Subject: Servo motor for our modular axis range

We make drive components for packaging machines and small robots, mostly in our own works. We need a brushless servo motor with a resolver and a 24 V holding brake, 6,000 a year. The frame will stay in our catalogue for years, so tooling may be paid for once if it keeps hand work and machine time down. Works cost should stay under 280 euros.

The ratings are 4.74 N m at stall, 13.5 N m peak, 5000 rpm and 1.9 kW, from our 460 V drives. Axes start and stop constantly, so rotor inertia must stay under 3 kg cm², brake parts included. The shaft end carries 500 N of belt pull at its middle for 20,000 hours at top speed. The brake must hold 10 N m even when worn, with no more than half a degree of play, and release on 21.6 V when hot.

It bolts to size 115 flange faces to IEC 60072: a 95 j6 pilot, four 10 mm holes on a 115 mm circle, and a 19 k6 shaft end that reaches 40 mm from the flange face, with a 6 mm wide key and an M6 centre thread. Our cables end in M23 plugs, nine-pole for power and brake, 17-pole for signals. The outlets must be right-angled and turn through 180 degrees on site. The drive also reads a winding thermistor.

Motors stand side by side at 110 mm centres, with their outlets facing the shaft end. Behind the flange face we have 165 mm, and above the shaft axis 100 mm. The moving axes allow 5.5 kg per motor. The motors work indoors, behind guards, in dry dusty air up to 40 °C; IP50 is enough.

# The design

The ratings fix the working point. At 5000 rpm, or 524 rad/s, 1.9 kW is 3.6 N m. Stall asks for 4.74 N m and peak for 13.5 N m. The hard part is fitting winding, brake, two bearings and resolver into 165 mm behind the flange while the rotor stays light.

**Finding length for the brake**

A distributed winding runs smoothly, but its overlapping coil ends would stand about 20 mm beyond the iron at each end. Coils wound on single teeth need about 8 mm. The difference, 24 mm, would take my 146 mm body to 170 mm. So I use twelve wound teeth and eight poles, and the brake goes between the winding and the rear bearing. Behind the resolver it would have to come off each time the resolver is set.

The stack is 51 mm long with a 50 mm bore. The rotor measures 49 mm over its band, which leaves a 0.5 mm gap. A 60 mm rotor could be shorter, 51 × (49/60)² = 34 mm, but core and magnets would then have 1.5 times the inertia and take the total to about 3.4 kg cm². As drawn, the core has 0.98, the magnets 0.66, the shaft 0.28 and the remaining parts about 0.7: 2.6 kg cm². The core's bore is relieved between two lands, which also saves inertia. The two magnet rows are offset by 7.5°, half the 15° cogging period of 12 teeth and 8 poles.

Each tooth is a separate stack of 102 laminations of 0.5 mm. In a one-piece core, a winding needle would have to pass a slot mouth of about 2 mm and keep an aisle free inside. An open tooth takes 220 turns of 0.4 mm wire on a plain winder, and at more than seven million laminations a year a press tool pays. Four coils work in parallel in each phase. With an estimated 0.51 mWb linked per turn, the phase voltage is 4.44 × 333 Hz × 220 × 0.00051 = 166 V, or about 290 V between lines, below the 460 V supply; the winding's drop under load has still to be worked out and added. I expect 5.5 A at stall and 20.5 A at peak; the power contacts carry 30 A.

Heat is the tight point. A coil has 4.2 Ω cold, so a phase has 1.05 Ω, and about 1.6 Ω at 150 °C. Stall loss is 3 × 5.5² × 1.6 = 145 W. Heat-conducting epoxy fills the slots and surrounds the coil ends, and the aluminium housing is shrunk over the core. The 0.1 mm of interference on 88 mm lasts for 0.1/(88 × 11×10⁻⁶) = 103 K of warming, to about 123 °C. Beyond that the joint relies on its bonding, and a 4 mm pin takes the torque: 13.5 N m at 43.3 mm is 312 N, or 25 MPa in shear.

**Three housings**

The middle housing has one section from end to end, so it is an extrusion in 6063. A casting with 1° of draft would taper 1.7 mm a side over its 96.5 mm, all to be bored out. Its hollow corners leave 9.7 mm from each mounting bolt's axis to the nearest metal, enough for an M8 cap head.

The two ends carry ribs, posts and pockets. Milling them from solid would spend the cost target on chips, so both are A380 die castings, with 0.4 mm left on the faces that are turned. The rear cover is a flat blank of 1.2 mm aluminium.

**Belt pull**

The bearing centres are 107.8 mm apart, and the load acts 29.2 mm in front of the first. The front bearing therefore carries 500 × 137/107.8 = 635 N and the rear one 135 N. A 6204, rated at about 12.7 kN, gives (12,700/635)³ = 8,000 million turns, or 26,700 hours at 5000 rpm. A 6004 at about 9.9 kN would give some 12,600 hours and fail. The 6204 is held both ways in the flange. The rear 6003 slides against a wave spring, so the shaft can grow. An O-ring in each seat grips the outer ring when the aluminium has expanded.

The shaft is 42CrMo4. Its highest nominal bending stress is about 19 MPa, at the relief under the front bearing's rear end. Trebled for the notch it is under 60 MPa, against a fatigue strength of some 400 MPa, so fits and shoulders set its diameters.

**Holding without slack**

Six springs of 70 N press the armature on a disc with two linings. Friction of 0.45 on two faces at a mean radius of 32.5 mm holds 2 × 0.45 × 420 × 0.0325 = 12.3 N m. At the wear limit, a gap of 0.3 mm instead of 0.2, the springs have relaxed to 403 N and the brake holds 11.8 N m.

The disc slides on a splined hub. Module 2 teeth at the same 40 mm outside diameter would leave 1.4 mm of rim over the keyway's corner; module 1 leaves 3.6 mm. The spline's 0.08 mm of play at 19 mm radius is 0.24°. The armature's reamed holes add 0.1 mm at 38.5 mm, or 0.15°. Together that is 0.39°.

**Leads and assembly**

The phase and sensor leads pass over the brake in a channel, through a slit silicone grommet in the bearing wall, and up into the receptacles. All leads but the earth lead, which unscrews, have a spare loop, so the contact inserts can be drawn out of the mouths. Resolver, connectors and bearings are catalogue parts: tooling our own would not pay at 6,000.

The teeth are wound, closed into a ring and joined by a circuit board with buried tracks. The housing is shrunk on and the winding potted. The rotor goes into the flange, then into the stator. The rear housing arrives with brake and bearing fitted; the brake is energised so that its disc finds the hub. The resolver is set and clamped from the rear, the leads are crimped, and then the cover goes on. For service, a puller draws off the rear end and its bearing is renewed.

**Against the email**

- Length behind the flange face: met with the outlets forward, 146.1 mm over the cover's screw heads. Turned to the rear, the longer outlet reaches 167.5 mm, too far.
- Height above the axis: met, 89.4 mm of 100.
- 110 mm centres: met with the outlets forward, 98.3 mm wide. Turned sideways, an outlet reaches about 61 mm from the axis, into the neighbour's space. Whether turned outlets must fit too, the buyer has still to say.
- Flange, shaft end, M23 outlets, 180° swivel and winding thermistor: met, with a 95 j6 pilot, four 10 mm holes on 115 mm, a 19 k6 end reaching 40 mm from the flange face, 6 mm key, M6 thread, nine and 17 poles, and a PTC on each phase.
- Inertia: met, 2.6 kg cm² of 3.
- Mass: met by estimate. I aimed at 4.3 kg; the pieces add up to about 4.9 kg, still under 5.5. To be weighed.
- Belt pull for 20,000 hours: bearing fatigue life met, 26,700 hours; the grease's life at temperature is to be tested, and a longer-lived grease ordered if it falls short.
- Holding torque: met, 11.8 N m worn against 10, if the linings keep their rated friction. Play: met at the drawn sizes, 0.39° of 0.5°, which leaves 0.11° for tolerance and wear.
- Release on 21.6 V: to be tested. I estimate a pull of 690 N when new. Across a gap of 0.38 mm it would be only 400 N against 390 N, and ten newtons are too few to trust. So I set the wear limit at 0.3 mm, where I expect about 500 N against 403 N. The linings are then due after 0.1 mm of wear instead of 0.18, and the gap must be checked in service. The model's notes still give 0.38 mm. The hot coil's pull at 0.3 mm has still to be measured.
- Stall torque: missed as drawn when it is held for long. The copper then loses 145 W, against about 84 W at 1.9 kW. The iron loss falls away, but I expect the winding to be no cooler than 150 °C, where the thermistor trips. The remedy is the same as for the 1.9 kW, and as open.
- Peak torque and speed: to be tested on the bench.
- 1.9 kW at 40 °C: missed as drawn. I estimate the winding at 150 °C, give or take 15, and the thermistor trips at 150 °C, which leaves no reserve. The continuous rating may have to come down. To keep it, the stack must grow before release, so that the winding needs less current: by about 11 mm at most, where inertia reaches its limit. At 5000 rpm the iron loss grows with the stack and takes back part of the gain, so winding temperature, mass and voltage have to be worked out again. The model still has the 51 mm stack.
- IP50: to be tested. O-rings and a sponge gasket close the joints, but only the bearing's own seal guards the shaft, so the motor is not for wet places.
- Strength: the brake hub's shrunk rim and the castings still need a load test. The 0.04 mm fit alone stresses the rim to about 260 MPa; the keyway's effect must be worked out before release, and the fit eased if C45 would yield.
- Works cost: not costed, so the 280 euros isn't shown; parts and labour must be priced before release. The die castings, extrusion, stamped teeth, open winding and catalogue units serve it.
- 6,000 a year: the dies and press tools are chosen for it.

design.py (build123d, millimetres) builds the pieces and their assembly, and ends with product, the parts list, where each made piece names the folder of its shop programs. Its other words: bodies: what moves as one, the first standing still; joins: how the copies of a body hold; joints: a tree, each at 0 in the pose drawn; after: joints that move first; holds_by: the pair that keeps a setting, or hand, or load; flexible: thin and springy; stops: copies that meet at the end of a range; springs: their two ends; cables: drawn only; order: each copy with the way it comes from, and how far; show: about six seconds of the product at work; stands: false if it is held, hung or bolted down; mounted: what a wall, door or bench holds; in_place: wound, tied or threaded where it sits; carries: the load of its use; yearly: how many are made in a year; spec: the ratings, loads, sizes and flows of such a product; drives: what moves each axis; tools: tool points with their payload. Part 1 of 3:

FILE: design.py
"""Brushless servo motor, flange 115, with resolver and 24 V holding brake: 4.74 N m, 5000 rpm, 1.9 kW.

Pieces are drawn with the shaft along Z, toward its tip, and the connectors toward +Y. Behind the flange face Z is negative.
"""

import functools
import math

from build123d import *


STOCK = 0.4  # left on the castings where they are machined
LEAD_IN = 0.5
SLIP_FIT = 0.04  # off the diameter of a spigot
PRESS_FIT = 0.05  # on the diameter of the rotor core's seat
BEARING_FIT = 0.012  # on the diameter of a journal, m5
HUB_FIT = 0.04  # on the diameter of the brake hub's seat; the hub is shrunk on
SHRINK_FIT = 0.1  # on the stator's diameter, in a K6 bore: it closes the joint up to 125 C. The joint is bonded too, and a pin takes the torque
PITCH = {3: 0.5, 4: 0.7, 6: 1, 10: 0.75}
CLEARANCE = {3: 3.4, 4: 4.5}
DRILL_POINT = 140

# Front flange: IEC 60072 number 115
FLANGE_W, FLANGE_T, FLANGE_R, FLANGE_DRAFT = 98.3, 10.2, 6, 1.2
PILOT_D, PILOT_H = 95, 2.7
MOUNT_CIRCLE, MOUNT_HOLE = 115, 10
FLANGE_SCREW = (45, 26)
NOTCH_R, NOTCH_FLOOR, NOTCH_FROM, NOTCH_TO = 4, 6, 16, 31.5
POCKET_D, POCKET_FLOOR, FRONT_HUB_D, FLANGE_RIB_W, FLANGE_RIB_TOP = 86, 6.8, 57, 6.5, 0.5
FLANGE_WALL, BOLT_SEAT_D, CORNER_CORE_W, CORNER_CORE_DEPTH = 3.2, 16, 39, 7.5
INNER_HUB_D, FRONT_SHOULDER_D, FRONT_SHOULDER_T = 51, 41, 2  # the hub stays as cast, and reaches into the bore of the resin
FRONT_SPIGOT_L, FRONT_SPIGOT_BORE = 3.6, 82
EJECTOR_D, EJECTOR_DEPTH, EJECTOR_AT, MOUNT_EDGE = 4.5, 0.2, (32.8, 38.7), 0.5  # two ejector marks on each rib
SEAL_CORD, SEAL_GROOVE_W, SEAL_GROOVE_DEPTH, SEAL_GROOVE_AT = 1, 1.4, 0.78, 1.1

# Bearings (bore, outside, width, over the inner ring) and their rings
FRONT_BEARING, REAR_BEARING = (20, 47, 14, 28.6), (17, 35, 10, 22.8)
FRONT_BEARING_AT = 2.2  # behind the flange face
BORE_CLIP_T, BORE_CLIP_GROOVE, BORE_CLIP_SLOT = 1.75, 49.5, 1.85  # DIN 472, 47
SHAFT_CLIP_T, SHAFT_CLIP_GROOVE, SHAFT_CLIP_SLOT = 1.2, 19, 1.3  # DIN 471, 20
SHIM_OD, SHIM_ID, SHIM_T = 46.9, 41, 0.3  # picked by thickness, to leave the front bearing under 0.05 of end play
WAVE_OD, WAVE_ID, WAVE_T, WAVE_H = 34.6, 29, 0.4, 1.7  # 3.8 high when free: 60 N
CREEP_CORD, CREEP_SQUEEZE, CREEP_GROOVE_W, CREEP_AT = 1.5, 0.3, 2, 5  # an O-ring in each seat grips the outer ring when the aluminium is hot

# Stator housing
HOUSING_W, HOUSING_L, TUBE_D = 98, 96.5, 94
SIDE_W, TOP_W, RIB_EDGE_R, RIB_ROOT_R = 62, 53, 1, 4
GROOVE_FROM, GROOVE_AT, GROOVE_TO, GROOVE_DEPTH = 11.2, 18.2, 22.2, 5.6
STATOR_D, FRONT_BORE = 88, 87
STATOR_PIN, STATOR_PIN_ANGLE, STATOR_PIN_AT, STATOR_PIN_FROM, PIN_SPOT_D, PIN_SPOT_AT = (4, 6), 195, 66, 42.7, 6, 49.4  # from below; 320 N at peak torque
REAR_SCREWS = [(45, 25), (-45, 25), (-22.5, -45), (22.5, -45)]
HOUSING_TAP_DEPTH = 11
LABEL_L, LABEL_W, LABEL_R, LABEL_T, LABEL_AT = 35, 20, 3, 0.1, 78  # one on each side

# Rear housing: depths count from its joint face; outlines are half outlines of (x, y, corner radius)
REAR_L, RIM_T, PAD_W, PAD_TOP = 35.4, 3.3, 67, 49
REAR_ROOT = [(33.4, 50, 1), (33.4, 31, 4), (43, 20.5, 5), (48.7, 18.5, 4), (48.7, -30.8, 1.2), (35, -30.8, 2), (27.2, -38.8, 40), (17.5, -43.2, 1.5), (16, -48.7, 1.5)]
REAR_END = [(32.8, 49.3, 2), (32.8, 30, 4), (41.5, 20, 5), (46.8, 18, 5), (46.8, -29.3, 6), (33.4, -29.3, 2), (24.8, -36.7, 40), (15.3, -41.8, 1.5), (13.5, -47.8, 3)]
RUN_OUT_AT = 15  # where the grooves run out in the rim
CREASE_FROM, CREASE_AT, CREASE_TO, CREASE_DEPTH, CREASE_L = 5, 12.2, 14.6, 0.8, 29
CAVITY = [(4.3, 44, 1.4), (4.3, 40.6, 1.4), (9.1, 40.6, 1.4), (9.1, 44, 1.4), (26.6, 44, 1.4), (26.6, 41, 3), (25.7, 38, 3), (25.7, 31.3, 3), (39.6, 17, 3), (43.6, 15, 2.5),
          (43.6, -18.6, 2.5), (34.6, -18.6, 3), (34.6, -23.8, 2.5), (22.8, -33.8, 30), (12.4, -39.2, 2), (10.8, -44.6, 1.8), (3.3, -44.6, 1.4), (3.3, -38.6, 3.2)]
CORE_DRAFT, REAR_EDGE_R = 1.4, 1.8
LOBE_CORE_AT, LOBE_CORE_D, LOBE_CORE_DEPTH = (42.8, -25.2), 6.6, 28.1
WEB_AT, WEB_T, REAR_SPIGOT_L = 5.2, 3, 4
PAD_CORE, PAD_CORE_AT = [(24.4, 35.5, 1), (12, 42.7, 1), (25.3, 42.7, 1.2)], 4  # beside the brake's seat
REAR_BEARING_AT, REAR_HUB_D, REAR_SHOULDER_D, REAR_SHOULDER_T = 5.3, 43, 29, 1.8
WINDOW_W, WINDOW_FROM, WINDOW_TO = 21, 25.5, 39  # for the leads
POST_ANGLES, POST_W, POST_REACH, POST_RIB_W = (30, 150, 270), 7, 33, 3.5  # carry the resolver
EARTH_AT, EARTH_BOSS_D, EARTH_TOP, EARTH_TAP_DEPTH = (-35.5, -8), 8, 18, 8  # milled bare
WIRE_HOLE, WIRE_HOLE_DEPTH, PAD_TAP_DEPTH, REAR_TAP_DEPTH = 18, 21, 6, 7.8

# Rear cover and its gasket
COVER = [(29.4, 47.2, 2.5), (32.6, 39, 6), (32.6, 29, 5), (40.8, 19.2, 6), (45.8, 17.2, 4), (45.8, -28, 5), (32.8, -28, 3), (24.2, -35.9, 40), (14.6, -41, 2.5), (12.8, -46.8, 2)]
COVER_T = 1.2
COVER_SCREWS = [(29, 36), (-29, 36), (-38.5, -23), (38.5, -23), (0, -42)]  # the last bonds the cover
GASKET_T, GASKET_HOLE, GASKET_PLAY, REBATE_W, REBATE_DEPTH = 1.5, 56, 0.1, 1.2, 1  # the cover lies on metal and squeezes the sponge by a third

# Stator: 12 segments of 102 bonded laminations, one tooth drawn along +Y
TEETH, STACK_L, STACK_AT, LAMINATION_T = 12, 51, 21.5, 0.5
BORE_D, TOOTH_W, SHOE_W, SHOE_TIP, SHOE_ROOT, SLOT_FLOOR = 50, 7, 11, 25.8, 27.7, 39
TONGUE_AT, TONGUE_R, TONGUE_PLAY, PEG_AT, PEG_HOLE, TOOTH_R = 42.2, 0.8, 0.03, 40.4, 2, 0.4
BACK_NOTCH_W, BACK_NOTCH_FLOOR = 4.1, 42.6  # one takes the stator pin, the others fill with resin
LINER_T, LINER_R, LINER_OVERHANG, LINER_LAP, LINER_PLAY = 0.35, 0.25, 2.2, 3, 0.02
INSULATOR_H, INSULATOR_FLOOR, INSULATOR_WALL, INSULATOR_DRAFT = 8, 2.5, 1.2, 0.7
INNER_CHEEK, OUTER_CHEEK, FOOT, HOLLOW, PEG = (13.4, 1, 3), (17.2, 1.2, 5), (6, 1.6), (4.4, 8), (1.9, 2)  # a cheek's width, thickness and shoulder radius
# 220 turns of 0.4, at most 0.459 over the enamel, in 12 layers that have room for 226: 4.85 thick where they nest, 5.5 at the front end where they cross
COIL_BUILD, COIL_CROSSING, COIL_R, COIL_PLAY, COIL_LEAD, COIL_LEAD_AT = 4.85, 5.5, 0.5, 0.1, 0.8, (3, 33.6)
RING_ID, RING_OD, RING_T, COIL_HOLE, PHASE_HOLE, SOLDER_D, SOLDER_H = 54, 82, 1.2, 1.1, 1.5, 1.7, 1
PHASE_PADS = {"U": (5, 38), "V": (0, 38), "W": (-5, 38)}
RESIN_BORE, RESIN_COVER, RESIN_SHOULDER, RESIN_NOSE_D = 52.6, 1.2, 7.3, 81.4  # the cover lies over the front coil ends and over the solder joints
SENSOR_TEETH, SENSOR_D, SENSOR_L, SENSOR_PLACE = (9, 10, 11), 3, 4.5, (8.7, 34, 6.3)  # a pill on a coil of each phase: across and along its tooth, and behind the stack
SENSOR_LINK, SENSOR_RING, SENSOR_SLEEVE, SENSOR_EXIT = 1.8, 42.5, 2.4, 79

# Rotor: 8 poles in two rows
POLES, MAGNET_L, MAGNET_T, MAGNET_ARC, MAGNET_EDGE, MAGNET_SKEW, GLUE = 8, 25.4, 3, 39, 2.2, 7.5, 0.05
CORE_D, CORE_BORE, BAND_T, BALANCE_T, BALANCE_EDGE = 42.3, 24, 0.3, 2.5, 0.4
CORE_RELIEF_D, CORE_LAND = 31, 9.5  # the core grips the shaft at its two ends; the back iron that is left carries 1.2 T

# Shaft: end to IEC 60072, 19 k6, 40 from the flange face, with a DIN 6885 key and a DIN 332 M6 centre
SHAFT_D, SHAFT_END, KEY_W, KEYWAY_W, KEYWAY_DEPTH, KEY_L, KEY_CUTTER = 19, 40, 6, 5.97, 3.5, 25, 28  # keyways P9
JOURNAL_FROM = PILOT_H + 0.5  # a pulley seats on this shoulder, clear of the flange's hub and pilot
TIP_THREAD, TIP_TAP_DEPTH, TIP_CONE = 6, 16, 8
COLLAR_D, HUB_SEAT_D, NECK_D, RESOLVER_BORE, TAIL_THREAD = 27, 22, 21, 12, 10
RELIEF_W, RELIEF_DEPTH, THREAD_RELIEF_D, CENTRE_D = 1.5, 0.3, 8.5, 3
TIP_EDGE, JOURNAL_EDGE, STEP_EDGE, THREAD_EDGE = 1, 0.3, 0.4, 0.8  # chamfers
SHAFT_ANGLE = 10

# Brake: 6 x 70 N on two linings of static friction 0.45 or more, at a mean radius of 32.5, hold 12.3 N m, and 11.4 worn; 10.2 N m need a friction of 0.37.
# At 120 C and on 21.6 V the coil pulls with 690 N across the new gap and 400 N across 0.38, the wear limit, where the springs have 390 N.
# Spacers are picked by length to set the gap. Spline and spacers leave 0.4 degrees of backlash. A slim brake, to suit the short body
BRAKE_D, PLATE_D, BRAKE_BORE, BRAKE_L, AIR_GAP, ARMATURE_T, DISC_T, PLATE_T, PLATE_BORE = 83, 86, 23, 16.2, 0.2, 4.6, 3.5, 2.8, 50
BRAKE_PLAY, BEARING_ROOM_D, BEARING_ROOM = 0.2, 37, 1.4  # the recess lets the rear bearing float 1.5 forward
SPACER_CIRCLE, SPACER_ANGLES, BRAKE_SCREW_CIRCLE, BRAKE_SCREW_ANGLES = 77, (30, 150, 270), 73, (15, 165, 255)  # the screws fit one way only
COIL_POCKET_ID, COIL_POCKET_OD, COIL_POCKET_DEPTH, BRAKE_LEAD_HOLE, BRAKE_LEAD_AT = 44, 65.5, 11, 4, 27.7
CHANNEL_W, CHANNEL_FLOOR, CHANNEL_R = 22, 35.5, 3.5
SPRING_COUNT, SPRING_CIRCLE, SPRING_D, SPRING_WIRE, SPRING_COILS, SPRING_FREE, SPRING_POCKET, SPRING_POCKET_DEPTH = 6, 74, 6.2, 1.2, 6, 14.7, 6.5, 12
SPACER_D, SPACER_BORE, SPACER_EDGE, SPACER_PLAY, SPACER_TAP_DEPTH, BRAKE_TAP_DEPTH, COUNTERSINK_D = 6, 3.2, 0.2, 0.1, 7, 8.5, 6.72
DISC_D, LINING_ID, LINING_T, DISC_BOSS_D, DISC_BOSS_L, DISC_DRAFT = 70, 60, 0.8, 46, 10, 1.5
SPLINE_MODULE, SPLINE_TEETH, SPLINE_ANGLE, SPLINE_PLAY = 1, 38, 20, 0.08  # shallow teeth leave the hub a rim over its keyway
HUB_L, HUB_GAP, HUB_EDGE, HUB_KEYWAY, HUB_KEY_L, HUB_KEYWAY_L = 14, 0.5, 0.8, 2.8, 12, 12.2

# Resolver, size 21, frameless
RESOLVER_D, RESOLVER_RIM, RESOLVER_BODY_D, RESOLVER_L, RESOLVER_GAP_D, RESOLVER_HUB_L = 52, 6, 48, 16, 32, 8
CLAMP_AT, CLAMP_W, CLAMP_TOE, CLAMP_HEEL, CLAMP_T = 29.3, 10, 5, 4.8, 2
HEEL_AT, POST_RELIEF = 31.6, 0.4  # each clamp bridges from its post's heel to the rim, and presses it with 330 N when its screw has 0.5 N m
RESOLVER_PIN, RESOLVER_PIN_AT, RESOLVER_PIN_PROUD = (2, 6), 4.3, 1.2  # stands in the keyway of the resolver's rotor
NUT_D, NUT_H, NUT_COLLAR, NUT_SLOT = 18, 7.6, (15, 2.6), (3, 1.5)  # GUK 10

# Leads: their diameters, and their places in the grommet
PHASE_WIRE, BRAKE_WIRE, SENSOR_WIRE, RESOLVER_WIRE, WIRE_PLAY = 1.8, 1.2, 1.1, 0.9, 0.1
LANE, PHASE_LANES, SENSOR_LANE = 36.7, {"U": 0, "V": -3.75, "W": -7.5}, 7.5  # 5.5 of rubber parts the sensor's leads from the phases
GROMMET_SQUEEZE, GROMMET_LIP, GROMMET_SLIT = 0.3, 1, 0.1
BARB_W, BARB_REACH, BARB_H = 14, 0.8, 1.6
SLEEVE_BORE, SLEEVE_WALL, SLEEVE_L, SLEEVE_DEPTH = 16, 1.2, 18, 5
LUG_T, LUG_BORE, LUG_TUBE, LUG_L = 0.8, 1.6, 3.2, 12  # DIN 46234, 4-1
LOCK_WASHER_D, LOCK_WASHER_W, LOCK_WASHER_T = 7.6, 1.5, 0.9  # DIN 127 B, M4
STAR_WASHER_D, STAR_WASHER_BORE, STAR_WASHER_T = 6, 3.2, 0.4  # DIN 6797 A, M3, under the lowest cover screw

# M23 right-angle receptacles, drawn with Z up from the pad and the mouth toward +X
CONNECTOR_AT, CONNECTOR_PITCH, POWER_SWIVEL = 17.8, 36, 6
BASE_W, BASE_T, BASE_SCREWS, BASE_SEAT, CONE_D, CONE_TOP, NECK_TOP, BASE_NECK_D = 28, 5, 22.6, 3, 31, 9, 12.2, 25
ELBOW_D, ELBOW_AXIS, ELBOW_NOSE, ELBOW_NOSE_D, ELBOW_RISE, ELBOW_BORE, SEAM = 28, 24.6, 21.5, 27.8, 0.9, 22, 0.4
DIMPLE_D, DIMPLE_DEPTH, DIMPLE_AT, DIMPLE_ANGLE = 3, 0.7, 19.3, 122
CAM_H, CAM_ARC, CAM_ANGLES = 0.7, 55, (65, 185, 305)  # on the barrel's collar, for a quick-lock plug
BARREL_COLLAR_D, BARREL_SEAL_AT, BARREL_THREAD_AT, BARREL_D, BARREL_BORE = 24, 3.2, 5.2, 23, 20  # M23 x 1
BARREL_KEY = (2, 1.4)
POWER_BARREL, FEEDBACK_BARREL = (19.5, 9), (21.5, 15)  # length, turns of thread
INSERT_FROM, INSERT_GROOVE, INSERT_TO, INSERT_STOP_D, PIN_FROM, PIN_TO = 15, 1.5, 28, 18.5, 14, 38
LATCH_W, LATCH_T, LATCH_L, LATCH_BARB, LATCH_GAP = 3, 0.9, 9, 0.5, 0.7
CONNECTOR_CORD, BASE_SEAL_D, BASE_GROOVE, BARREL_SEAL_D = 1.5, 20, 1.15, 21

# Worked out
AXIS_HEIGHT = FLANGE_W / 2
LAMINATIONS = round(STACK_L / LAMINATION_T)
HALF_TOOTH = math.radians(180 / TEETH)
MAGNET_D = CORE_D + 2 * (GLUE + MAGNET_T)
SPLINE_PITCH_R = SPLINE_MODULE * SPLINE_TEETH / 2
HUB_D = 2 * (SPLINE_PITCH_R + SPLINE_MODULE)
DISC_TIP_R = SPLINE_PITCH_R - 0.6 * SPLINE_MODULE
DISC_CORED = DISC_TIP_R - 0.1
COIL_GAP = 2 * (LINER_T + LINER_PLAY)  # from the middle of the slot: the liner's flap and its lap
COIL_KNEE = (TOOTH_W / 2 + LINER_T + COIL_BUILD + COIL_GAP / math.cos(HALF_TOOTH)) / math.tan(HALF_TOOTH)  # from here outward the coil has all its layers
RESIN_FRONT, RESIN_BACK = INSULATOR_H + RESIN_COVER, INSULATOR_H + RING_T + SOLDER_H + RESIN_COVER
BORE_CLIP_AT = FRONT_BEARING_AT - SHIM_T - BORE_CLIP_T  # its front face, and its groove's
SPACER_L = DISC_T + ARMATURE_T + AIR_GAP
FRONT_SEAT_END = FRONT_BEARING_AT + FRONT_BEARING[2]
REAR_SEAT_END = REAR_BEARING_AT + REAR_BEARING[2] + WAVE_H
RESOLVER_AT = REAR_SEAT_END + REAR_SHOULDER_T
POST_TOP = RESOLVER_AT + RESOLVER_RIM
Z_JOINT = -FLANGE_T - HOUSING_L
Z_STACK, Z_STACK_END = -STACK_AT, -STACK_AT - STACK_L
Z_RING = Z_STACK_END - INSULATOR_H - RING_T
Z_BRAKE = Z_JOINT - WEB_AT
Z_POLE = Z_BRAKE + BRAKE_L
Z_DISC = Z_POLE + AIR_GAP + ARMATURE_T
Z_HUB = Z_STACK_END - BALANCE_T - HUB_GAP
Z_REAR_BEARING = Z_JOINT - REAR_BEARING_AT
Z_RESOLVER = Z_JOINT - RESOLVER_AT
Z_TAIL = Z_RESOLVER - RESOLVER_L
Z_REAR = Z_JOINT - REAR_L


def polar(radius, angle):
    return radius * math.cos(math.radians(angle)), radius * math.sin(math.radians(angle))


def four(x, y):
    return [(x, y), (-x, y), (-x, -y), (x, -y)]


FLANGE_SCREWS = four(*FLANGE_SCREW)
MOUNT_HOLES = four(*polar(MOUNT_CIRCLE / 2, 45))
SPACERS = [polar(SPACER_CIRCLE / 2, a) for a in SPACER_ANGLES]
BRAKE_SCREWS = [polar(BRAKE_SCREW_CIRCLE / 2, a) for a in BRAKE_SCREW_ANGLES]
SPRINGS = [polar(SPRING_CIRCLE / 2, 360 / SPRING_COUNT * k) for k in range(SPRING_COUNT)]
CLAMPS = [polar(CLAMP_AT, a) for a in POST_ANGLES]
CONNECTORS = [(side * CONNECTOR_PITCH / 2, -CONNECTOR_AT) for side in (-1, 1)]  # x and z on the pad: power, feedback
PAD_SCREWS = [(x + u, z + v) for x, z in CONNECTORS for u, v in four(BASE_SCREWS / 2, BASE_SCREWS / 2)]
TOOTH_ANGLES = [360 / TEETH * (k + 0.5) for k in range(TEETH)]  # from +Y, so that a slot is at the top
STATOR_PIN_AXIS = Rot(0, 0, STATOR_PIN_ANGLE) * Rot(-90, 0, 0)  # its Z points outward, through the back of a tooth
COIL_HOLES = [Vector(side * COIL_LEAD_AT[0], COIL_LEAD_AT[1]).rotate(Axis.Z, a) for a in TOOTH_ANGLES for side in (-1, 1)]
POWER_PINS = dict(zip("ABCD", (polar(5.8, a) for a in (15, 65, 115, 165))))
BRAKE_PINS = dict(zip("EFGHL", [*(polar(5.8, a) for a in (210, 250, 290, 330)), (0, 0)]))
FEEDBACK_PINS = dict(enumerate([*(polar(6.5, 90 + 360 / 11 * k) for k in range(11)), *(polar(3.2, 90 + 72 * k) for k in range(5)), (0, 0)], 1))
BOTTOM = (Align.CENTER, Align.CENTER, Align.MIN)
TOP = (Align.CENTER, Align.CENTER, Align.MAX)


# Sketches and tools that several pieces use


def lean(height, angle):
    return height * math.tan(math.radians(angle))


def mirrored(half):
    return [*half, *((-x, *rest) for x, *rest in reversed(half))]


def inset(corners, distance):
    """The corners (x, y, radius) of a clockwise outline, moved inward."""
    moved = []
    for before, (x, y, radius), after in zip([corners[-1], *corners], corners, [*corners[1:], corners[0]]):
        a, b = Vector(x - before[0], y - before[1]).normalized(), Vector(after[0] - x, after[1] - y).normalized()
        shift = (a + b).rotate(Axis.Z, -90) * distance / (1 + a.dot(b))
        moved.append((x + shift.X, y + shift.Y, radius + distance * math.copysign(1, a.cross(b).Z)))
    return moved


def outline(corners, plane=Plane.XY):
    """A flat shape through corners (x, y) or (x, y, radius)."""
    with BuildSketch(plane) as sketch:
        Polygon(*[tuple(c[:2]) for c in corners], align=None)
        for x, y, radius in (c for c in corners if len(c) > 2 and c[2]):
            fillet(sketch.vertices().sort_by_distance((x, y, 0))[0], radius)
    return sketch.sketch


def section(corners):
    """Half the section of a round piece, through corners (radius, z)."""
    return outline(corners, Plane.XZ)


def ring_section(bore, outside, length, edge):
    """Half the section of a ring that stands on z = 0, with its four edges chamfered."""
    a, b = bore / 2, outside / 2
    return section([(a + edge, 0), (b - edge, 0), (b, edge), (b, length - edge), (b - edge, length), (a + edge, length), (a, length - edge), (a, edge)])


def drilled_depth(size, depth):
    return depth + 2 * PITCH[size]


def tapped_hole(size, depth):
    """A blind thread that goes down from z = 0, with the tap drill's hole beyond it."""
    core, end = (size - PITCH[size]) / 2, drilled_depth(size, depth)
    with BuildPart() as hole:
        revolve(section([(0, 0), (size / 2, 0), (size / 2, -depth), (core, -depth), (core, -end), (0, -end - lean(core, 90 - DRILL_POINT / 2))]), Axis.Z)
    return hole.part


def from_behind(z, points):
    return [Location((x, y, z), (180, 0, 0)) for x, y in points]


def spigot_profile(diameter, length, root, way):
    """A spigot with an O-ring groove, from its root outward: (radius, z)."""
    r, floor = (diameter - SLIP_FIT) / 2, diameter / 2 - SEAL_GROOVE_DEPTH
    steps = [(r, 0), (r, SEAL_GROOVE_AT), (floor, SEAL_GROOVE_AT), (floor, SEAL_GROOVE_AT + SEAL_GROOVE_W), (r, SEAL_GROOVE_AT + SEAL_GROOVE_W), (r, length - LEAD_IN), (r - LEAD_IN, length)]
    return [(radius, root + way * z) for radius, z in steps]


def creep_groove(bearing, face):
    """The O-ring's groove in a bearing's seat, behind the bearing's front face: its floor's radius and its two walls."""
    return bearing[1] / 2 + CREEP_CORD - CREEP_SQUEEZE, (face - CREEP_AT + CREEP_GROOVE_W / 2, face - CREEP_AT - CREEP_GROOVE_W / 2)


def groove_section(floor, walls):
    return section([(0, walls[0]), (floor, walls[0]), (floor, walls[1]), (0, walls[1])])


# Front flange


def notch_outline():
    """The edge notch in which a flange screw lies."""
    (x, y), edge = FLANGE_SCREW, FLANGE_W / 2
    with BuildSketch(Plane.XY.offset(-NOTCH_FLOOR)) as notch:
        with BuildLine():
            wrap = CenterArc((x, y), NOTCH_R, 105, 100)
            lower = FilletPolyline(wrap @ 1, (edge - 0.8, NOTCH_FROM + 1), (edge + 1, NOTCH_FROM - 4), radius=4)
            upper = FilletPolyline(wrap @ 0, (edge - 0.9, NOTCH_TO - 0.3), (edge + 1, NOTCH_TO + 4), radius=2.5)
            Line(lower @ 1, upper @ 1)
        make_face()
    return notch.sketch


def corner_core_outline():
    """The floor of a pocket in the back of the plate, between the spigot, the bolt's seat and the screw's."""
    with BuildSketch(Plane.XY.offset(CORNER_CORE_DEPTH - FLANGE_T - STOCK)) as pocket:
        Rectangle(CORNER_CORE_W, FLANGE_W / 2 - FLANGE_WALL, align=(Align.MIN, Align.MIN))
        for centre, radius in (((0, 0), POCKET_D / 2 + FLANGE_WALL), (MOUNT_HOLES[0], BOLT_SEAT_D / 2), (FLANGE_SCREW, NOTCH_R + FLANGE_WALL)):
            with Locations(centre):
                Circle(radius, mode=Mode.SUBTRACT)
        fillet(pocket.vertices(), 1)
    return pocket.sketch


@functools.cache
def flange_casting():
    """The die casting, with its stock; the die parts at the back of the plate."""
    back, hub_end = -FLANGE_T - STOCK, -FRONT_SEAT_END - FRONT_SHOULDER_T
    spigot_end = -FLANGE_T - FRONT_SPIGOT_L
    with BuildPart() as casting:
        with BuildSketch(Plane.XY.offset(back)):
            RectangleRounded(FLANGE_W, FLANGE_W, FLANGE_R)
        extrude(amount=FLANGE_T + 2 * STOCK, taper=FLANGE_DRAFT)
        fillet(casting.edges().group_by(Axis.Z)[-1], 1.2)
        with Locations((0, 0, STOCK)):
            Cone(PILOT_D / 2 + STOCK + 0.1, PILOT_D / 2 + STOCK, PILOT_H - STOCK, align=BOTTOM)
        revolve(section([(0, back), (FRONT_BORE / 2 + STOCK + 0.1, back), (FRONT_BORE / 2 + STOCK - 0.1, spigot_end), (0, spigot_end)]), Axis.Z)
        revolve(section([(FRONT_SPIGOT_BORE / 2 + 0.3, spigot_end), (FRONT_SPIGOT_BORE / 2, back, 1), (INNER_HUB_D / 2 + 0.3, back, 1), (INNER_HUB_D / 2, hub_end), (0, hub_end), (0, hub_end - 1), (FRONT_SPIGOT_BORE / 2 + 0.3, hub_end - 1)]), Axis.Z, mode=Mode.SUBTRACT)
        with Locations((0, 0, spigot_end)):
            Cone(INNER_HUB_D / 2, INNER_HUB_D / 2 + 0.3 * (spigot_end - hub_end) / (back - hub_end), spigot_end - hub_end, align=TOP)
        # Four pockets between hub and pilot ring, and a groove that lowers the ribs between them
        inner, outer = FRONT_HUB_D / 2, POCKET_D / 2
        revolve(section([(inner - 0.7, PILOT_H), (inner - 0.5, FLANGE_RIB_TOP, 0.5), (outer + 0.5, FLANGE_RIB_TOP, 0.5), (outer + 0.7, PILOT_H)]), Axis.Z, mode=Mode.SUBTRACT)
        with BuildPart(mode=Mode.SUBTRACT) as pockets:
            with BuildSketch(Plane.XY.offset(-POCKET_FLOOR)) as floor:
                Circle(outer - 0.5)
                Circle(inner + 0.5, mode=Mode.SUBTRACT)
                with PolarLocations(0, 2, 45, 180):
                    Rectangle(FLANGE_W, FLANGE_RIB_W, mode=Mode.SUBTRACT)
                fillet(floor.vertices(), 2.5)
            extrude(amount=POCKET_FLOOR + FLANGE_RIB_TOP + 0.5, taper=-3)
            fillet(pockets.edges().group_by(Axis.Z)[0], 1.5)
        with Locations([(*polar(r, 45 + 90 * k), FLANGE_RIB_TOP - EJECTOR_DEPTH) for r in EJECTOR_AT for k in range(4)]):
            Cone(EJECTOR_D / 2, EJECTOR_D / 2 + 0.05, 2 * EJECTOR_DEPTH, align=BOTTOM, mode=Mode.SUBTRACT)
        add(flange_bore_core(), mode=Mode.SUBTRACT)
        with Locations([(x, y, back) for x, y in MOUNT_HOLES]):
            Cone(MOUNT_HOLE / 2 - 0.9, MOUNT_HOLE / 2 - 0.3, FLANGE_T + 2 * STOCK, align=BOTTOM, mode=Mode.SUBTRACT)
        with BuildPart(mode=Mode.SUBTRACT) as corner:
            extrude(corner_core_outline(), amount=CORNER_CORE_DEPTH, dir=(0, 0, -1), taper=-3)
            fillet(corner.edges().group_by(Axis.Z)[-1], 0.8)
            extrude(notch_outline(), amount=NOTCH_FLOOR + PILOT_H, dir=(0, 0, 1), taper=-2)
            mirror(about=Plane.XZ)
            mirror(about=Plane.YZ)
    return casting.part


def flange_bore_core():
    seat, shoulder, floor = FRONT_BEARING[1] / 2, FRONT_SHOULDER_D / 2, -FRONT_SEAT_END + STOCK
    with BuildPart() as core:
        revolve(section([(0, PILOT_H), (seat - 0.25, PILOT_H), (seat - 0.95, floor, 0.8), (shoulder - 0.3, floor), (shoulder - 0.5, -FRONT_SEAT_END - FRONT_SHOULDER_T), (0, -FRONT_SEAT_END - FRONT_SHOULDER_T)]), Axis.Z)
    return core.part


def make_front_flange():
    seat, shoulder, far = FRONT_BEARING[1] / 2, FRONT_SHOULDER_D / 2, FLANGE_W
    with BuildPart() as flange:
        add(flange_casting())
        # Mounting face and pilot, 95 j6
        revolve(section([(far, 0), (PILOT_D / 2, 0), (PILOT_D / 2, PILOT_H - LEAD_IN), (PILOT_D / 2 - LEAD_IN, PILOT_H), (far, PILOT_H)]), Axis.Z, mode=Mode.SUBTRACT)
        # Back face and spigot
        revolve(section([(far, -FLANGE_T), *spigot_profile(FRONT_BORE, FRONT_SPIGOT_L, -FLANGE_T, -1), (far, -FLANGE_T - FRONT_SPIGOT_L)]), Axis.Z, mode=Mode.SUBTRACT)
        # Seat for the 6204, H7, with the grooves for circlip and O-ring
        revolve(section([(0, PILOT_H), (seat + LEAD_IN, PILOT_H), (seat, PILOT_H - LEAD_IN), (seat, -FRONT_SEAT_END, 0.4), (shoulder, -FRONT_SEAT_END), (shoulder, -far), (0, -far)]), Axis.Z, mode=Mode.SUBTRACT)
        revolve(groove_section(BORE_CLIP_GROOVE / 2, (-BORE_CLIP_AT, -BORE_CLIP_AT - BORE_CLIP_SLOT)), Axis.Z, mode=Mode.SUBTRACT)
        revolve(groove_section(*creep_groove(FRONT_BEARING, -FRONT_BEARING_AT)), Axis.Z, mode=Mode.SUBTRACT)
        with Locations(MOUNT_HOLES):
            CounterSinkHole(MOUNT_HOLE / 2, MOUNT_HOLE / 2 + MOUNT_EDGE, FLANGE_T + 1, counter_sink_angle=90)
        with Locations(FLANGE_SCREWS):
            Hole(CLEARANCE[4] / 2, FLANGE_T + 1)
    return flange.part


# Stator housing


def housing_outline(grooves=True, pad=0):
    """A tube with a flat on each side; the corners are hollow, for the mounting bolts. pad: the height of the connector pad over the axis."""
    side = HOUSING_W / 2
    with BuildSketch() as shape:
        Circle(TUBE_D / 2)
        Rectangle(HOUSING_W, SIDE_W)
        Rectangle(TOP_W, HOUSING_W)
        if pad:
            Rectangle(PAD_W, pad, align=(Align.CENTER, Align.MIN))
        fillet([v for v in shape.vertices() if abs(math.hypot(v.X, v.Y) - TUBE_D / 2) < 0.01 and v.Y < (0 if pad else side) and abs(v.Y) > GROOVE_TO], RIB_ROOT_R)
        fillet([v for v in shape.vertices() if max(abs(v.X), abs(v.Y)) > side - 0.01], RIB_EDGE_R)
        if grooves:
            for u, v in four(1, 1):
                Polygon((u * side, v * GROOVE_FROM), (u * (side - GROOVE_DEPTH), v * GROOVE_AT), (u * side, v * GROOVE_TO), align=None, mode=Mode.SUBTRACT)
            fillet([v for v in shape.vertices() if abs(v.Y) < GROOVE_TO + 0.01], 0.6)
    return shape.sketch


def make_stator_housing():
    step, front, rear = FLANGE_T - STACK_AT, FRONT_BORE / 2, STATOR_D / 2
    with BuildPart() as housing:
        extrude(housing_outline(), amount=HOUSING_L, dir=(0, 0, -1))
        revolve(section([(0, 0), (front + LEAD_IN, 0), (front, -LEAD_IN), (front, step), (rear, step), (rear, LEAD_IN - HOUSING_L), (rear + LEAD_IN, -HOUSING_L), (0, -HOUSING_L)]), Axis.Z, mode=Mode.SUBTRACT)
        with Locations(FLANGE_SCREWS):
            add(tapped_hole(4, HOUSING_TAP_DEPTH), mode=Mode.SUBTRACT)
        with Locations(from_behind(-HOUSING_L, REAR_SCREWS)):
            add(tapped_hole(3, HOUSING_TAP_DEPTH), mode=Mode.SUBTRACT)
        with Locations(Pos(0, 0, FLANGE_T - STATOR_PIN_AT) * STATOR_PIN_AXIS * Pos(0, 0, PIN_SPOT_AT)):
            Cylinder(PIN_SPOT_D / 2, PIN_SPOT_D, align=BOTTOM, mode=Mode.SUBTRACT)
            Cylinder(STATOR_PIN[0] / 2, PIN_SPOT_AT - STATOR_PIN_FROM, align=TOP, mode=Mode.SUBTRACT)
    return housing.part


def make_label():
    with BuildPart() as label:
        with BuildSketch():
            RectangleRounded(LABEL_L, LABEL_W, LABEL_R)
        extrude(amount=LABEL_T)
    return label.part


# Rear housing, cover and gasket


def rear_front_core():
    """What the front half of the die forms inside the spigot: the seats of brake and bearing."""
    brake, seat, shoulder = BRAKE_D / 2, REAR_BEARING[1] / 2, REAR_SHOULDER_D / 2
    with BuildPart() as core:
        revolve(section([(0, REAR_SPIGOT_L), (brake - 0.25, REAR_SPIGOT_L), (brake - 0.7, STOCK - WEB_AT, 0.8), (seat - 0.25, STOCK - WEB_AT), (seat - 0.9, STOCK - REAR_SEAT_END, 0.8),
                         (shoulder - 0.3, STOCK - REAR_SEAT_END), (shoulder - 0.5, -RESOLVER_AT - STOCK), (0, -RESOLVER_AT - STOCK)]), Axis.Z)
    return core.part


def window_outline(z, more=0):
    """The window in the web, which widens toward the rear."""
    d = more + lean(-WEB_AT - z, 3)
    return outline(mirrored([(WINDOW_W / 2 + d, WINDOW_FROM - d, 3 + d), (WINDOW_W / 2 + d, WINDOW_TO + d, 3 + d)]), Plane.XY.offset(z))


def rear_window_core():
    with BuildPart() as core:
        loft([window_outline(z) for z in (STOCK - WEB_AT, -WEB_AT - WEB_T - 1.2)])
    return core.part


def rear_cavity_core():
    """Room for resolver and leads, with the bearing hub, the resolver's posts and the earth boss standing in it."""
    end, floor = -REAR_L - STOCK, -WEB_AT - WEB_T
    with BuildPart() as core:
        loft([outline(mirrored(CAVITY), Plane.XY.offset(end)), outline(inset(mirrored(CAVITY), lean(floor - end, CORE_DRAFT)), Plane.XY.offset(floor))], ruled=True)
        with BuildSketch(Plane.XY.offset(-RESOLVER_AT - STOCK)) as hub:
            Circle(REAR_HUB_D / 2)
            with Locations([Rot(0, 0, a) for a in POST_ANGLES]):
                Rectangle(CLAMP_AT, POST_RIB_W, align=(Align.MIN, Align.CENTER))
            fillet([v for v in hub.vertices() if math.hypot(v.X, v.Y) < CLAMP_AT - 1 and abs(v.Y) > 0.01], 1.2)
        extrude(amount=RESOLVER_AT + STOCK + floor + 0.5, taper=-2, mode=Mode.SUBTRACT)
        with BuildSketch(Plane.XY.offset(-POST_TOP - STOCK)):
            with Locations([Rot(0, 0, a) * Pos(RESOLVER_D / 2 - STOCK, 0) for a in POST_ANGLES]):
                RectangleRounded(POST_REACH - RESOLVER_D / 2 + STOCK, POST_W, 1.5, align=(Align.MIN, Align.CENTER))
        extrude(amount=POST_TOP + STOCK + floor + 0.5, taper=-1.5, mode=Mode.SUBTRACT)
        with Locations((*EARTH_AT, floor)):
            Cone(EARTH_BOSS_D / 2, EARTH_BOSS_D / 2 + 0.4, EARTH_TOP + STOCK + floor, align=TOP, mode=Mode.SUBTRACT)
        fillet(core.edges().group_by(Axis.Z)[-1], 0.5)
    return core.part


def rebate_outline(z, less=0):
    """The gasket's rebate: round the cavity, inside the cover's screws and straight across the bosses under the pad."""
    return outline(inset(mirrored(CAVITY[4:]), less - REBATE_W), Plane.XY.offset(z))


@functools.cache
def rear_casting():
    """The die casting, with its stock; the die parts at the back of the rim."""
    end, side = -REAR_L - STOCK, HOUSING_W / 2
    with BuildPart() as casting:
        loft([outline(mirrored(REAR_ROOT), Plane.XY.offset(-RIM_T)), outline(mirrored(REAR_END), Plane.XY.offset(end))], ruled=True)
        fillet(casting.edges().group_by(Axis.Z)[0], REAR_EDGE_R)
        # A crease in each side lobe fades toward the rear
        root, tip = REAR_ROOT[3][0], REAR_ROOT[3][0] + (REAR_END[3][0] - REAR_ROOT[3][0]) * CREASE_L / (-RIM_T - end)
        for way in (1, -1):
            mouth = outline([(way * (root + 0.1), -CREASE_FROM + 0.9), (way * (root - CREASE_DEPTH), -CREASE_AT), (way * (root + 0.1), -CREASE_TO - 0.3)], Plane.XY.offset(-RIM_T))
            loft([mouth.face(), Vertex(way * (tip + 0.01), -CREASE_TO, -RIM_T - CREASE_L)], mode=Mode.SUBTRACT)
        extrude(Pos(0, 0, -RIM_T) * housing_outline(grooves=False, pad=REAR_ROOT[0][1]), amount=RIM_T + STOCK, dir=(0, 0, 1), taper=1)
        # The housing's grooves run out in the rim
        for u, v in four(1, 1):
            mouth = outline([(u * side, v * GROOVE_FROM), (u * (side - GROOVE_DEPTH), v * GROOVE_AT), (u * side, v * GROOVE_TO)], Plane.XY.offset(STOCK))
            loft([mouth.face(), Vertex(u * (side + 0.01), v * RUN_OUT_AT, 0.1 - RIM_T)], mode=Mode.SUBTRACT)
        with Locations((0, 0, -1)):
            Cone(STATOR_D / 2 + STOCK + 0.15, STATOR_D / 2 + STOCK - 0.1, REAR_SPIGOT_L + 1, align=BOTTOM)
        add(rear_cavity_core(), mode=Mode.SUBTRACT)
        loft([rebate_outline(REBATE_DEPTH - REAR_L), rebate_outline(end, -lean(REBATE_DEPTH + STOCK, CORE_DRAFT))], ruled=True, mode=Mode.SUBTRACT)
        # Two pins hollow the lower corners from the joint face
        with Locations([(x, y, STOCK) for x, y in mirrored([LOBE_CORE_AT])]):
            Cone(LOBE_CORE_D / 2 - lean(LOBE_CORE_DEPTH, 2), LOBE_CORE_D / 2, LOBE_CORE_DEPTH, align=TOP, mode=Mode.SUBTRACT)
        # Two pockets in the web thin the upper corners
        with BuildPart(mode=Mode.SUBTRACT) as pockets:
            mouth = WEB_AT + WEB_T + 0.5
            loft([outline(inset(PAD_CORE, lean(mouth - z, 2)), Plane.XY.offset(-z)) for z in (mouth, PAD_CORE_AT)], ruled=True)
            fillet(pockets.edges().group_by(Axis.Z)[-1], 0.5)
            mirror(about=Plane.YZ)
        add([rear_front_core(), rear_window_core()], mode=Mode.SUBTRACT)
    return casting.part


def post_profile():
    """A post's top, from the resolver's seat outward to the heel: (radius, z)."""
    seat, low = RESOLVER_D / 2, POST_RELIEF - POST_TOP
    return [(seat, low + LEAD_IN), (seat + LEAD_IN, low), (HEEL_AT - POST_RELIEF, low), (HEEL_AT, -POST_TOP)]


def make_rear_housing():
    brake, seat, shoulder, far = BRAKE_D / 2, REAR_BEARING[1] / 2, REAR_SHOULDER_D / 2, HOUSING_W
    with BuildPart() as housing:
        add(rear_casting())
        # Joint face and spigot
        revolve(section([(far, 0), *spigot_profile(STATOR_D, REAR_SPIGOT_L, 0, 1), (far, REAR_SPIGOT_L)]), Axis.Z, mode=Mode.SUBTRACT)
        # Seats for the brake and the 6003, H7
        revolve(section([(0, REAR_SPIGOT_L), (brake + LEAD_IN, REAR_SPIGOT_L), (brake, REAR_SPIGOT_L - LEAD_IN), (brake, -WEB_AT, 0.4), (seat + LEAD_IN, -WEB_AT), (seat, -WEB_AT - LEAD_IN),
                         (seat, -REAR_SEAT_END, 0.2), (shoulder, -REAR_SEAT_END), (shoulder, -REAR_L), (0, -REAR_L)]), Axis.Z, mode=Mode.SUBTRACT)
        revolve(groove_section(*creep_groove(REAR_BEARING, -REAR_BEARING_AT)), Axis.Z, mode=Mode.SUBTRACT)
        # Seat for the resolver, the tops of its posts and the rear face
        revolve(section([(0, -RESOLVER_AT), (RESOLVER_D / 2, -RESOLVER_AT, 0.4), *post_profile(), (POST_REACH + 1, -POST_TOP), (POST_REACH + 1, -REAR_L), (far, -REAR_L), (far, -REAR_L - 1), (0, -REAR_L - 1)]), Axis.Z, mode=Mode.SUBTRACT)
        # Connector pad
        split(bisect_by=Plane.XZ.offset(-PAD_TOP), keep=Keep.TOP)
        with Locations([Location((x, PAD_TOP, z), (-90, 0, 0)) for x, z in CONNECTORS]):
            Cylinder(WIRE_HOLE / 2, WIRE_HOLE_DEPTH, align=TOP, mode=Mode.SUBTRACT)
        with Locations([Location((x, PAD_TOP, z), (-90, 0, 0)) for x, z in PAD_SCREWS]):
            add(tapped_hole(3, PAD_TAP_DEPTH), mode=Mode.SUBTRACT)
        with Locations(REAR_SCREWS):
            Hole(CLEARANCE[3] / 2, RIM_T + 0.5)
        with Locations(BRAKE_SCREWS):
            Hole(CLEARANCE[4] / 2, WEB_AT + WEB_T + 0.5)
        with Locations(from_behind(-REAR_L, COVER_SCREWS) + from_behind(POST_RELIEF - POST_TOP, CLAMPS)):
            add(tapped_hole(3, REAR_TAP_DEPTH), mode=Mode.SUBTRACT)
        with Locations(from_behind(-EARTH_TOP, [EARTH_AT])):
            Cylinder(EARTH_BOSS_D / 2 + 1, 2 * STOCK, align=BOTTOM, mode=Mode.SUBTRACT)
            add(tapped_hole(4, EARTH_TAP_DEPTH), mode=Mode.SUBTRACT)
    return housing.part


def make_rear_cover():
    with BuildPart() as cover:
        extrude(outline(mirrored(COVER)), amount=COVER_T, dir=(0, 0, 1))
        with Locations(COVER_SCREWS):
            Hole(CLEARANCE[3] / 2)
    return cover.part


def make_cover_gasket():
    """Closed-cell silicone sponge, self-adhesive; its hole clears the resolver."""
    with BuildPart() as gasket:
        extrude(rebate_outline(0, GASKET_PLAY), amount=GASKET_T, dir=(0, 0, 1))
        Hole(GASKET_HOLE / 2)
    return gasket.part


def make_lead_grommet(slit=True):
    """Grips the leads in the window, lines the brake's lead hole and keeps brake dust from the resolver. Knife slits let it on and off the leads sideways."""
    rear, spigot = -WEB_AT - WEB_T - GROMMET_LIP, BRAKE_L - COIL_POCKET_DEPTH - 0.3
    with BuildPart() as grommet:
        loft([window_outline(z, GROMMET_SQUEEZE) for z in (-WEB_AT, rear)])
        with Locations((0, BRAKE_LEAD_AT, -WEB_AT)):
            Cone(BRAKE_LEAD_HOLE / 2, BRAKE_LEAD_HOLE / 2 - 0.1, spigot, align=BOTTOM)
        # A barb snaps over the web, in the brake's channel
        barb = [(-BARB_REACH, 0), (BARB_REACH, 0), (BARB_REACH, BARB_H / 3), (0, BARB_H), (0.1 - BARB_REACH, BARB_H)]
        extrude(outline([(WINDOW_TO + y, z - WEB_AT) for y, z in barb], Plane.YZ), amount=BARB_W / 2, both=True)
        with BuildSketch(Plane.XY.offset(rear)):
            with Locations([(x, LANE) for x in PHASE_LANES.values()]):
                Circle(PHASE_WIRE / 2)
            with Locations((SENSOR_LANE, LANE)):
                SlotCenterToCenter(SENSOR_WIRE, SENSOR_WIRE)
            with Locations((0, BRAKE_LEAD_AT)):
                SlotCenterToCenter(BRAKE_WIRE + WIRE_PLAY, BRAKE_WIRE + WIRE_PLAY)
            if slit:
                with Locations([(x, LANE) for x in (*PHASE_LANES.values(), SENSOR_LANE)], Location((0, BRAKE_LEAD_AT, 0), (0, 0, 180))):
                    Rectangle(GROMMET_SLIT, WINDOW_W, align=(Align.CENTER, Align.MIN))
        extrude(amount=BRAKE_L, mode=Mode.SUBTRACT)
    return grommet.part


# Stator


def make_lamination():
    outer, joint = (STATOR_D + SHRINK_FIT) / 2, math.degrees(HALF_TOOTH)
    shoe = (SHOE_W / 2, math.sqrt(BORE_D**2 - SHOE_W**2) / 2)
    flank = [polar(outer, 90 - joint), (SLOT_FLOOR * math.tan(HALF_TOOTH), SLOT_FLOOR), (TOOTH_W / 2, SLOT_FLOOR), (TOOTH_W / 2, SHOE_ROOT), (SHOE_W / 2, SHOE_TIP), shoe]
    with BuildPart() as lamination:
        with BuildSketch() as tooth:
            with BuildLine():
                Polyline(flank)
                mirror(about=Plane.YZ)
                ThreePointArc(flank[0], (0, outer), polar(outer, 90 + joint))
                ThreePointArc(shoe, (0, BORE_D / 2), (-shoe[0], shoe[1]))
            make_face()
            fillet([v for v in tooth.vertices() if abs(abs(v.X) - TOOTH_W / 2) < 0.01], TOOTH_R)
            with Locations(polar(TONGUE_AT, 90 - joint)):
                Circle(TONGUE_R)
            with Locations(polar(TONGUE_AT, 90 + joint)):
                Circle(TONGUE_R + TONGUE_PLAY, mode=Mode.SUBTRACT)
            with Locations((0, PEG_AT)):
                Circle(PEG_HOLE / 2, mode=Mode.SUBTRACT)
            with Locations((0, BACK_NOTCH_FLOOR)):
                RectangleRounded(BACK_NOTCH_W, BACK_NOTCH_W, 0.3, align=(Align.CENTER, Align.MIN), mode=Mode.SUBTRACT)
        extrude(amount=LAMINATION_T)
    return lamination.part


def cheeks(draft, more=0):
    """The insulator's cheeks, which keep the coil off the bore and off the yoke; their shoulders are rounded like the coil's."""
    with BuildPart() as both:
        for (width, thick, radius), y, way in ((INNER_CHEEK, SHOE_ROOT, -1), (OUTER_CHEEK, SLOT_FLOOR, 1)):
            with BuildPart() as cheek:
                with BuildSketch():
                    with Locations((0, y + way * thick / 2)):
                        Rectangle(width + 2 * more, thick + 2 * more)
                extrude(amount=INSULATOR_H + more, taper=draft)
                fillet(cheek.edges().group_by(Axis.Z)[-1].filter_by(Axis.Y), radius)
    return both.part


def make_tooth_insulator():
    with BuildPart() as insulator:
        with BuildSketch(Plane.XZ.offset(-SHOE_ROOT + 0.3)) as floor:
            Rectangle(TOOTH_W, INSULATOR_FLOOR, align=(Align.CENTER, Align.MIN))
            fillet(floor.vertices().group_by(Axis.Y)[-1], COIL_R)
        extrude(amount=SHOE_ROOT - SLOT_FLOOR - 0.6)
        add(cheeks(INSULATOR_DRAFT))
        with Locations((0, SLOT_FLOOR + OUTER_CHEEK[1] - 0.3)):
            Box(FOOT[0], FOOT[1] + 0.3, INSULATOR_WALL, align=(Align.CENTER, Align.MIN, Align.MIN))
        with Locations((0, PEG_AT)):
            Cone(PEG[0] / 2 - 0.15, PEG[0] / 2, PEG[1], align=TOP)
        for z in (0, INSULATOR_FLOOR - INSULATOR_WALL):  # cored from below: the floor is closed toward the coil
            with BuildSketch(Plane.XY.offset(z)):
                with Locations((0, (SHOE_ROOT + SLOT_FLOOR) / 2)):
                    RectangleRounded(HOLLOW[0] - 2 * lean(z, 2), HOLLOW[1] - 2 * lean(z, 2), 0.8 - lean(z, 2))
        loft(mode=Mode.SUBTRACT)
    return insulator.part


def beside_slot(y, gap):
    """The point at y that lies gap short of the slot's middle plane."""
    return y * math.tan(HALF_TOOTH) - gap / math.cos(HALF_TOOTH), y

def liner_path(out):
    """The liner's corners, out from its inner face: the flap on the coil's flank, then yoke, tooth and shoe, and the lap over the flap's end."""
    tooth, shoe, yoke = TOOTH_W / 2 + LINER_T - out, SHOE_ROOT + LINER_T - out, SLOT_FLOOR - LINER_T + out
    flap, lap, start = COIL_GAP - out, LINER_T + LINER_PLAY - out, SHOE_ROOT + LINER_T + 2 * LINER_R
    knee = beside_slot(COIL_KNEE - lean(out, 90 / TEETH), flap)
    tail, head = (Vector(beside_slot(y, gap)) + Vector(out, 0).rotate(Axis.Z, -180 / TEETH) for y, gap in ((start, flap + out), (start + LINER_LAP, lap + out)))
    return [(tail.X, tail.Y), knee, (knee[0], yoke), (tooth, yoke), (tooth, shoe), beside_slot(shoe, lap), (head.X, head.Y)]


def make_slot_liner():
    """Film that wraps one side of a coil all round, so that two layers part the phases. Its flap is held open for winding, then tucked under the lap."""
    inner, outer = ([ends[0], *((*corner, LINER_R + out) for corner in ends[1:-1]), ends[-1]] for out in (0, LINER_T) for ends in [liner_path(out)])
    with BuildPart() as liner:
        extrude(outline([*outer, *reversed(inner)]), amount=STACK_L / 2 + LINER_OVERHANG, both=True)
    return liner.part


def coil_outlines(margin=0):
    """The coil gains layers toward the yoke, and is as thick round the tooth's ends as at its sides; in front, where the layers cross, thicker."""
    core, sections = TOOTH_W / 2 + LINER_T, []
    for y in (SHOE_ROOT + LINER_T + COIL_PLAY - margin, COIL_KNEE, SLOT_FLOOR - LINER_T - COIL_PLAY + margin):
        build = min(beside_slot(y, COIL_GAP)[0] - core, COIL_BUILD)
        crossing = build * (COIL_CROSSING / COIL_BUILD - 1)
        with BuildSketch(Plane.XZ.offset(-y)) as turn:
            with Locations((0, crossing / 2)):
                RectangleRounded(2 * (core + build), STACK_L + 2 * (INSULATOR_FLOOR + build) + crossing, COIL_R + build)
        sections.append(turn.sketch)
    return sections


def make_coil():
    with BuildPart() as coil:
        loft(coil_outlines(), ruled=True)
        with BuildSketch(Plane.XZ):
            RectangleRounded(TOOTH_W + 2 * LINER_T, STACK_L + 2 * INSULATOR_FLOOR, COIL_R)
        extrude(amount=-STATOR_D, mode=Mode.SUBTRACT)
        with Locations([(side * COIL_LEAD_AT[0], COIL_LEAD_AT[1], -STACK_L / 2 - INSULATOR_FLOOR - 1) for side in (-1, 1)]):
            Cylinder(COIL_LEAD / 2, INSULATOR_H + RING_T + SOLDER_H - INSULATOR_FLOOR - 1, align=TOP)  # start and finish, tinned, and cropped with their joints
    return coil.part


def make_connection_ring():
    with BuildPart() as ring:
        with BuildSketch():
            Circle(RING_OD / 2)
            Circle(RING_ID / 2, mode=Mode.SUBTRACT)
            with Locations(COIL_HOLES):
                Circle(COIL_HOLE / 2, mode=Mode.SUBTRACT)
            with Locations(list(PHASE_PADS.values())):
                Circle(PHASE_HOLE / 2, mode=Mode.SUBTRACT)
        extrude(amount=RING_T)
    return ring.part


def make_thermal_sensor():
    """Three double-sleeved PTC pills in series, in the plane z = 0, and the sleeve in which their two leads leave the resin toward the rear."""
    x, y, behind = SENSOR_PLACE
    reach = math.sqrt(SENSOR_RING**2 - x**2)
    first = TOOTH_ANGLES[SENSOR_TEETH[0]] + math.degrees(math.atan2(reach, x)) - 2
    with BuildPart() as sensor:
        with BuildSketch(Plane.XZ.rotated((0, 0, first))):
            with Locations((SENSOR_RING, 0)):
                Circle(SENSOR_LINK / 2)
        revolve(axis=Axis.Z, revolution_arc=(SENSOR_EXIT - first) % 360)
        with Locations([Rot(0, 0, TOOTH_ANGLES[k]) * Pos(x, y) * Rot(-90, 0, 0) for k in SENSOR_TEETH]):
            Cylinder(SENSOR_D / 2, SENSOR_L, align=BOTTOM)
            Cylinder(SENSOR_LINK / 2 - 0.2, reach - y, align=BOTTOM)
        with Locations((*polar(SENSOR_RING, SENSOR_EXIT), SENSOR_SLEEVE / 2)):
            Cylinder(SENSOR_SLEEVE / 2, SENSOR_SLEEVE / 2 + RESIN_BACK - behind + 0.5, align=TOP)
    return sensor.part


def slot_resin():
    """What resin fills in the slot at +Y: its mouth, and the wedge between the two liners and the yoke."""
    _, knee, corner, *_, head = liner_path(LINER_T)
    mouth = [beside_slot(BORE_D / 2 - 0.6, 0), (SHOE_W / 2, BORE_D / 2 - 0.5), (SHOE_W / 2, SHOE_TIP), (TOOTH_W / 2 + 0.2, SHOE_ROOT), beside_slot(SHOE_ROOT, 0)]
    wedge = [beside_slot(head[1] + 0.2, 0), beside_slot(head[1] + 0.2, COIL_GAP - LINER_T), knee, corner, beside_slot(SLOT_FLOOR, 0)]
    with BuildSketch() as fill:
        for half in (mouth, wedge):
            turned = [Vector(p).rotate(Axis.Z, 180 / TEETH) for p in half]
            corners = [*((p.X, p.Y) for p in turned), *((-p.X, p.Y) for p in turned[-2:0:-1])]
            Polygon(*corners[::-1], align=None)
    return fill.sketch


def make_encapsulation():
    """Resin, drawn in under vacuum: round the coil ends, through the slots and along the notches in the core's back; z = 0 is the middle of the stack."""
    half, bore, ring = STACK_L / 2, RESIN_BORE / 2, -STACK_L / 2 - INSULATOR_H
    _, knee, corner, *_, head = liner_path(LINER_T)
    with BuildPart() as wound_tooth:
        loft(coil_outlines(LINER_T + COIL_PLAY), ruled=True)
        wrap = [beside_slot(SHOE_ROOT, 0), beside_slot(head[1] + 0.2, 0), beside_slot(head[1] + 0.2, COIL_GAP - LINER_T), knee, corner]
        extrude(outline(mirrored(wrap)), amount=half + LINER_OVERHANG, both=True)
        with Locations(Pos(0, 0, half), Pos(0, 0, -half) * Rot(0, 180, 0)):
            add(cheeks(0, GLUE))
        with Locations((0, SLOT_FLOOR + OUTER_CHEEK[1])):
            Box(FOOT[0] + 2 * GLUE, FOOT[1] + GLUE, STACK_L + 2 * (INSULATOR_WALL + GLUE), align=(Align.CENTER, Align.MIN, Align.CENTER))
    with BuildPart() as resin:
        revolve(section([(bore, half), (FRONT_BORE / 2, half), (FRONT_BORE / 2, half + RESIN_SHOULDER), (RESIN_NOSE_D / 2, half + RESIN_SHOULDER), (RESIN_NOSE_D / 2, half + RESIN_FRONT), (bore, half + RESIN_FRONT)]), Axis.Z)
        revolve(section([(bore, -half - RESIN_BACK), (STATOR_D / 2, -half - RESIN_BACK), (STATOR_D / 2, -half), (bore, -half)]), Axis.Z)
        with Locations([Rot(0, 0, a) for a in TOOTH_ANGLES]):
            add(wound_tooth.part, mode=Mode.SUBTRACT)
        with BuildSketch():
            with PolarLocations(0, TEETH):
                add(slot_resin())
            with Locations([Rot(0, 0, a) * Pos(0, BACK_NOTCH_FLOOR + GLUE) for a in TOOTH_ANGLES if a != STATOR_PIN_ANGLE]):
                RectangleRounded(BACK_NOTCH_W - 2 * GLUE, STATOR_D / 2 - BACK_NOTCH_FLOOR - 2 * GLUE, 0.3, align=(Align.CENTER, Align.MIN))
        extrude(amount=half, both=True)
        with BuildSketch(Plane.XY.offset(ring)):
            Circle(RING_OD / 2)
            Circle(RING_ID / 2, mode=Mode.SUBTRACT)
        extrude(amount=-RING_T, mode=Mode.SUBTRACT)
        with Locations([(p.X, p.Y, ring - RING_T - SOLDER_H) for p in COIL_HOLES]):
            Cylinder(SOLDER_D / 2, SOLDER_H, align=BOTTOM, mode=Mode.SUBTRACT)
            Cylinder(COIL_HOLE / 2, 6, align=BOTTOM, mode=Mode.SUBTRACT)
        with Locations([(x, y, ring - RING_T) for x, y in PHASE_PADS.values()]):
            Cylinder(PHASE_WIRE / 2, RESIN_BACK, align=TOP, mode=Mode.SUBTRACT)
        with Locations((0, 0, -half - SENSOR_PLACE[2])):
            add(make_thermal_sensor(), mode=Mode.SUBTRACT)
    return resin.part


# Rotor


def shaft_steps():
    """Behind the collar: diameter, and where each step begins and ends."""
    ends = [Z_STACK + BALANCE_T, Z_HUB, Z_HUB - HUB_L, Z_REAR_BEARING, Z_RESOLVER, Z_RESOLVER - RESOLVER_HUB_L + 0.5, Z_TAIL]
    sizes = [CORE_BORE + PRESS_FIT, HUB_SEAT_D + HUB_FIT, NECK_D, REAR_BEARING[0] + BEARING_FIT, RESOLVER_BORE - SLIP_FIT / 2, TAIL_THREAD]
    return list(zip(sizes, ends, ends[1:]))
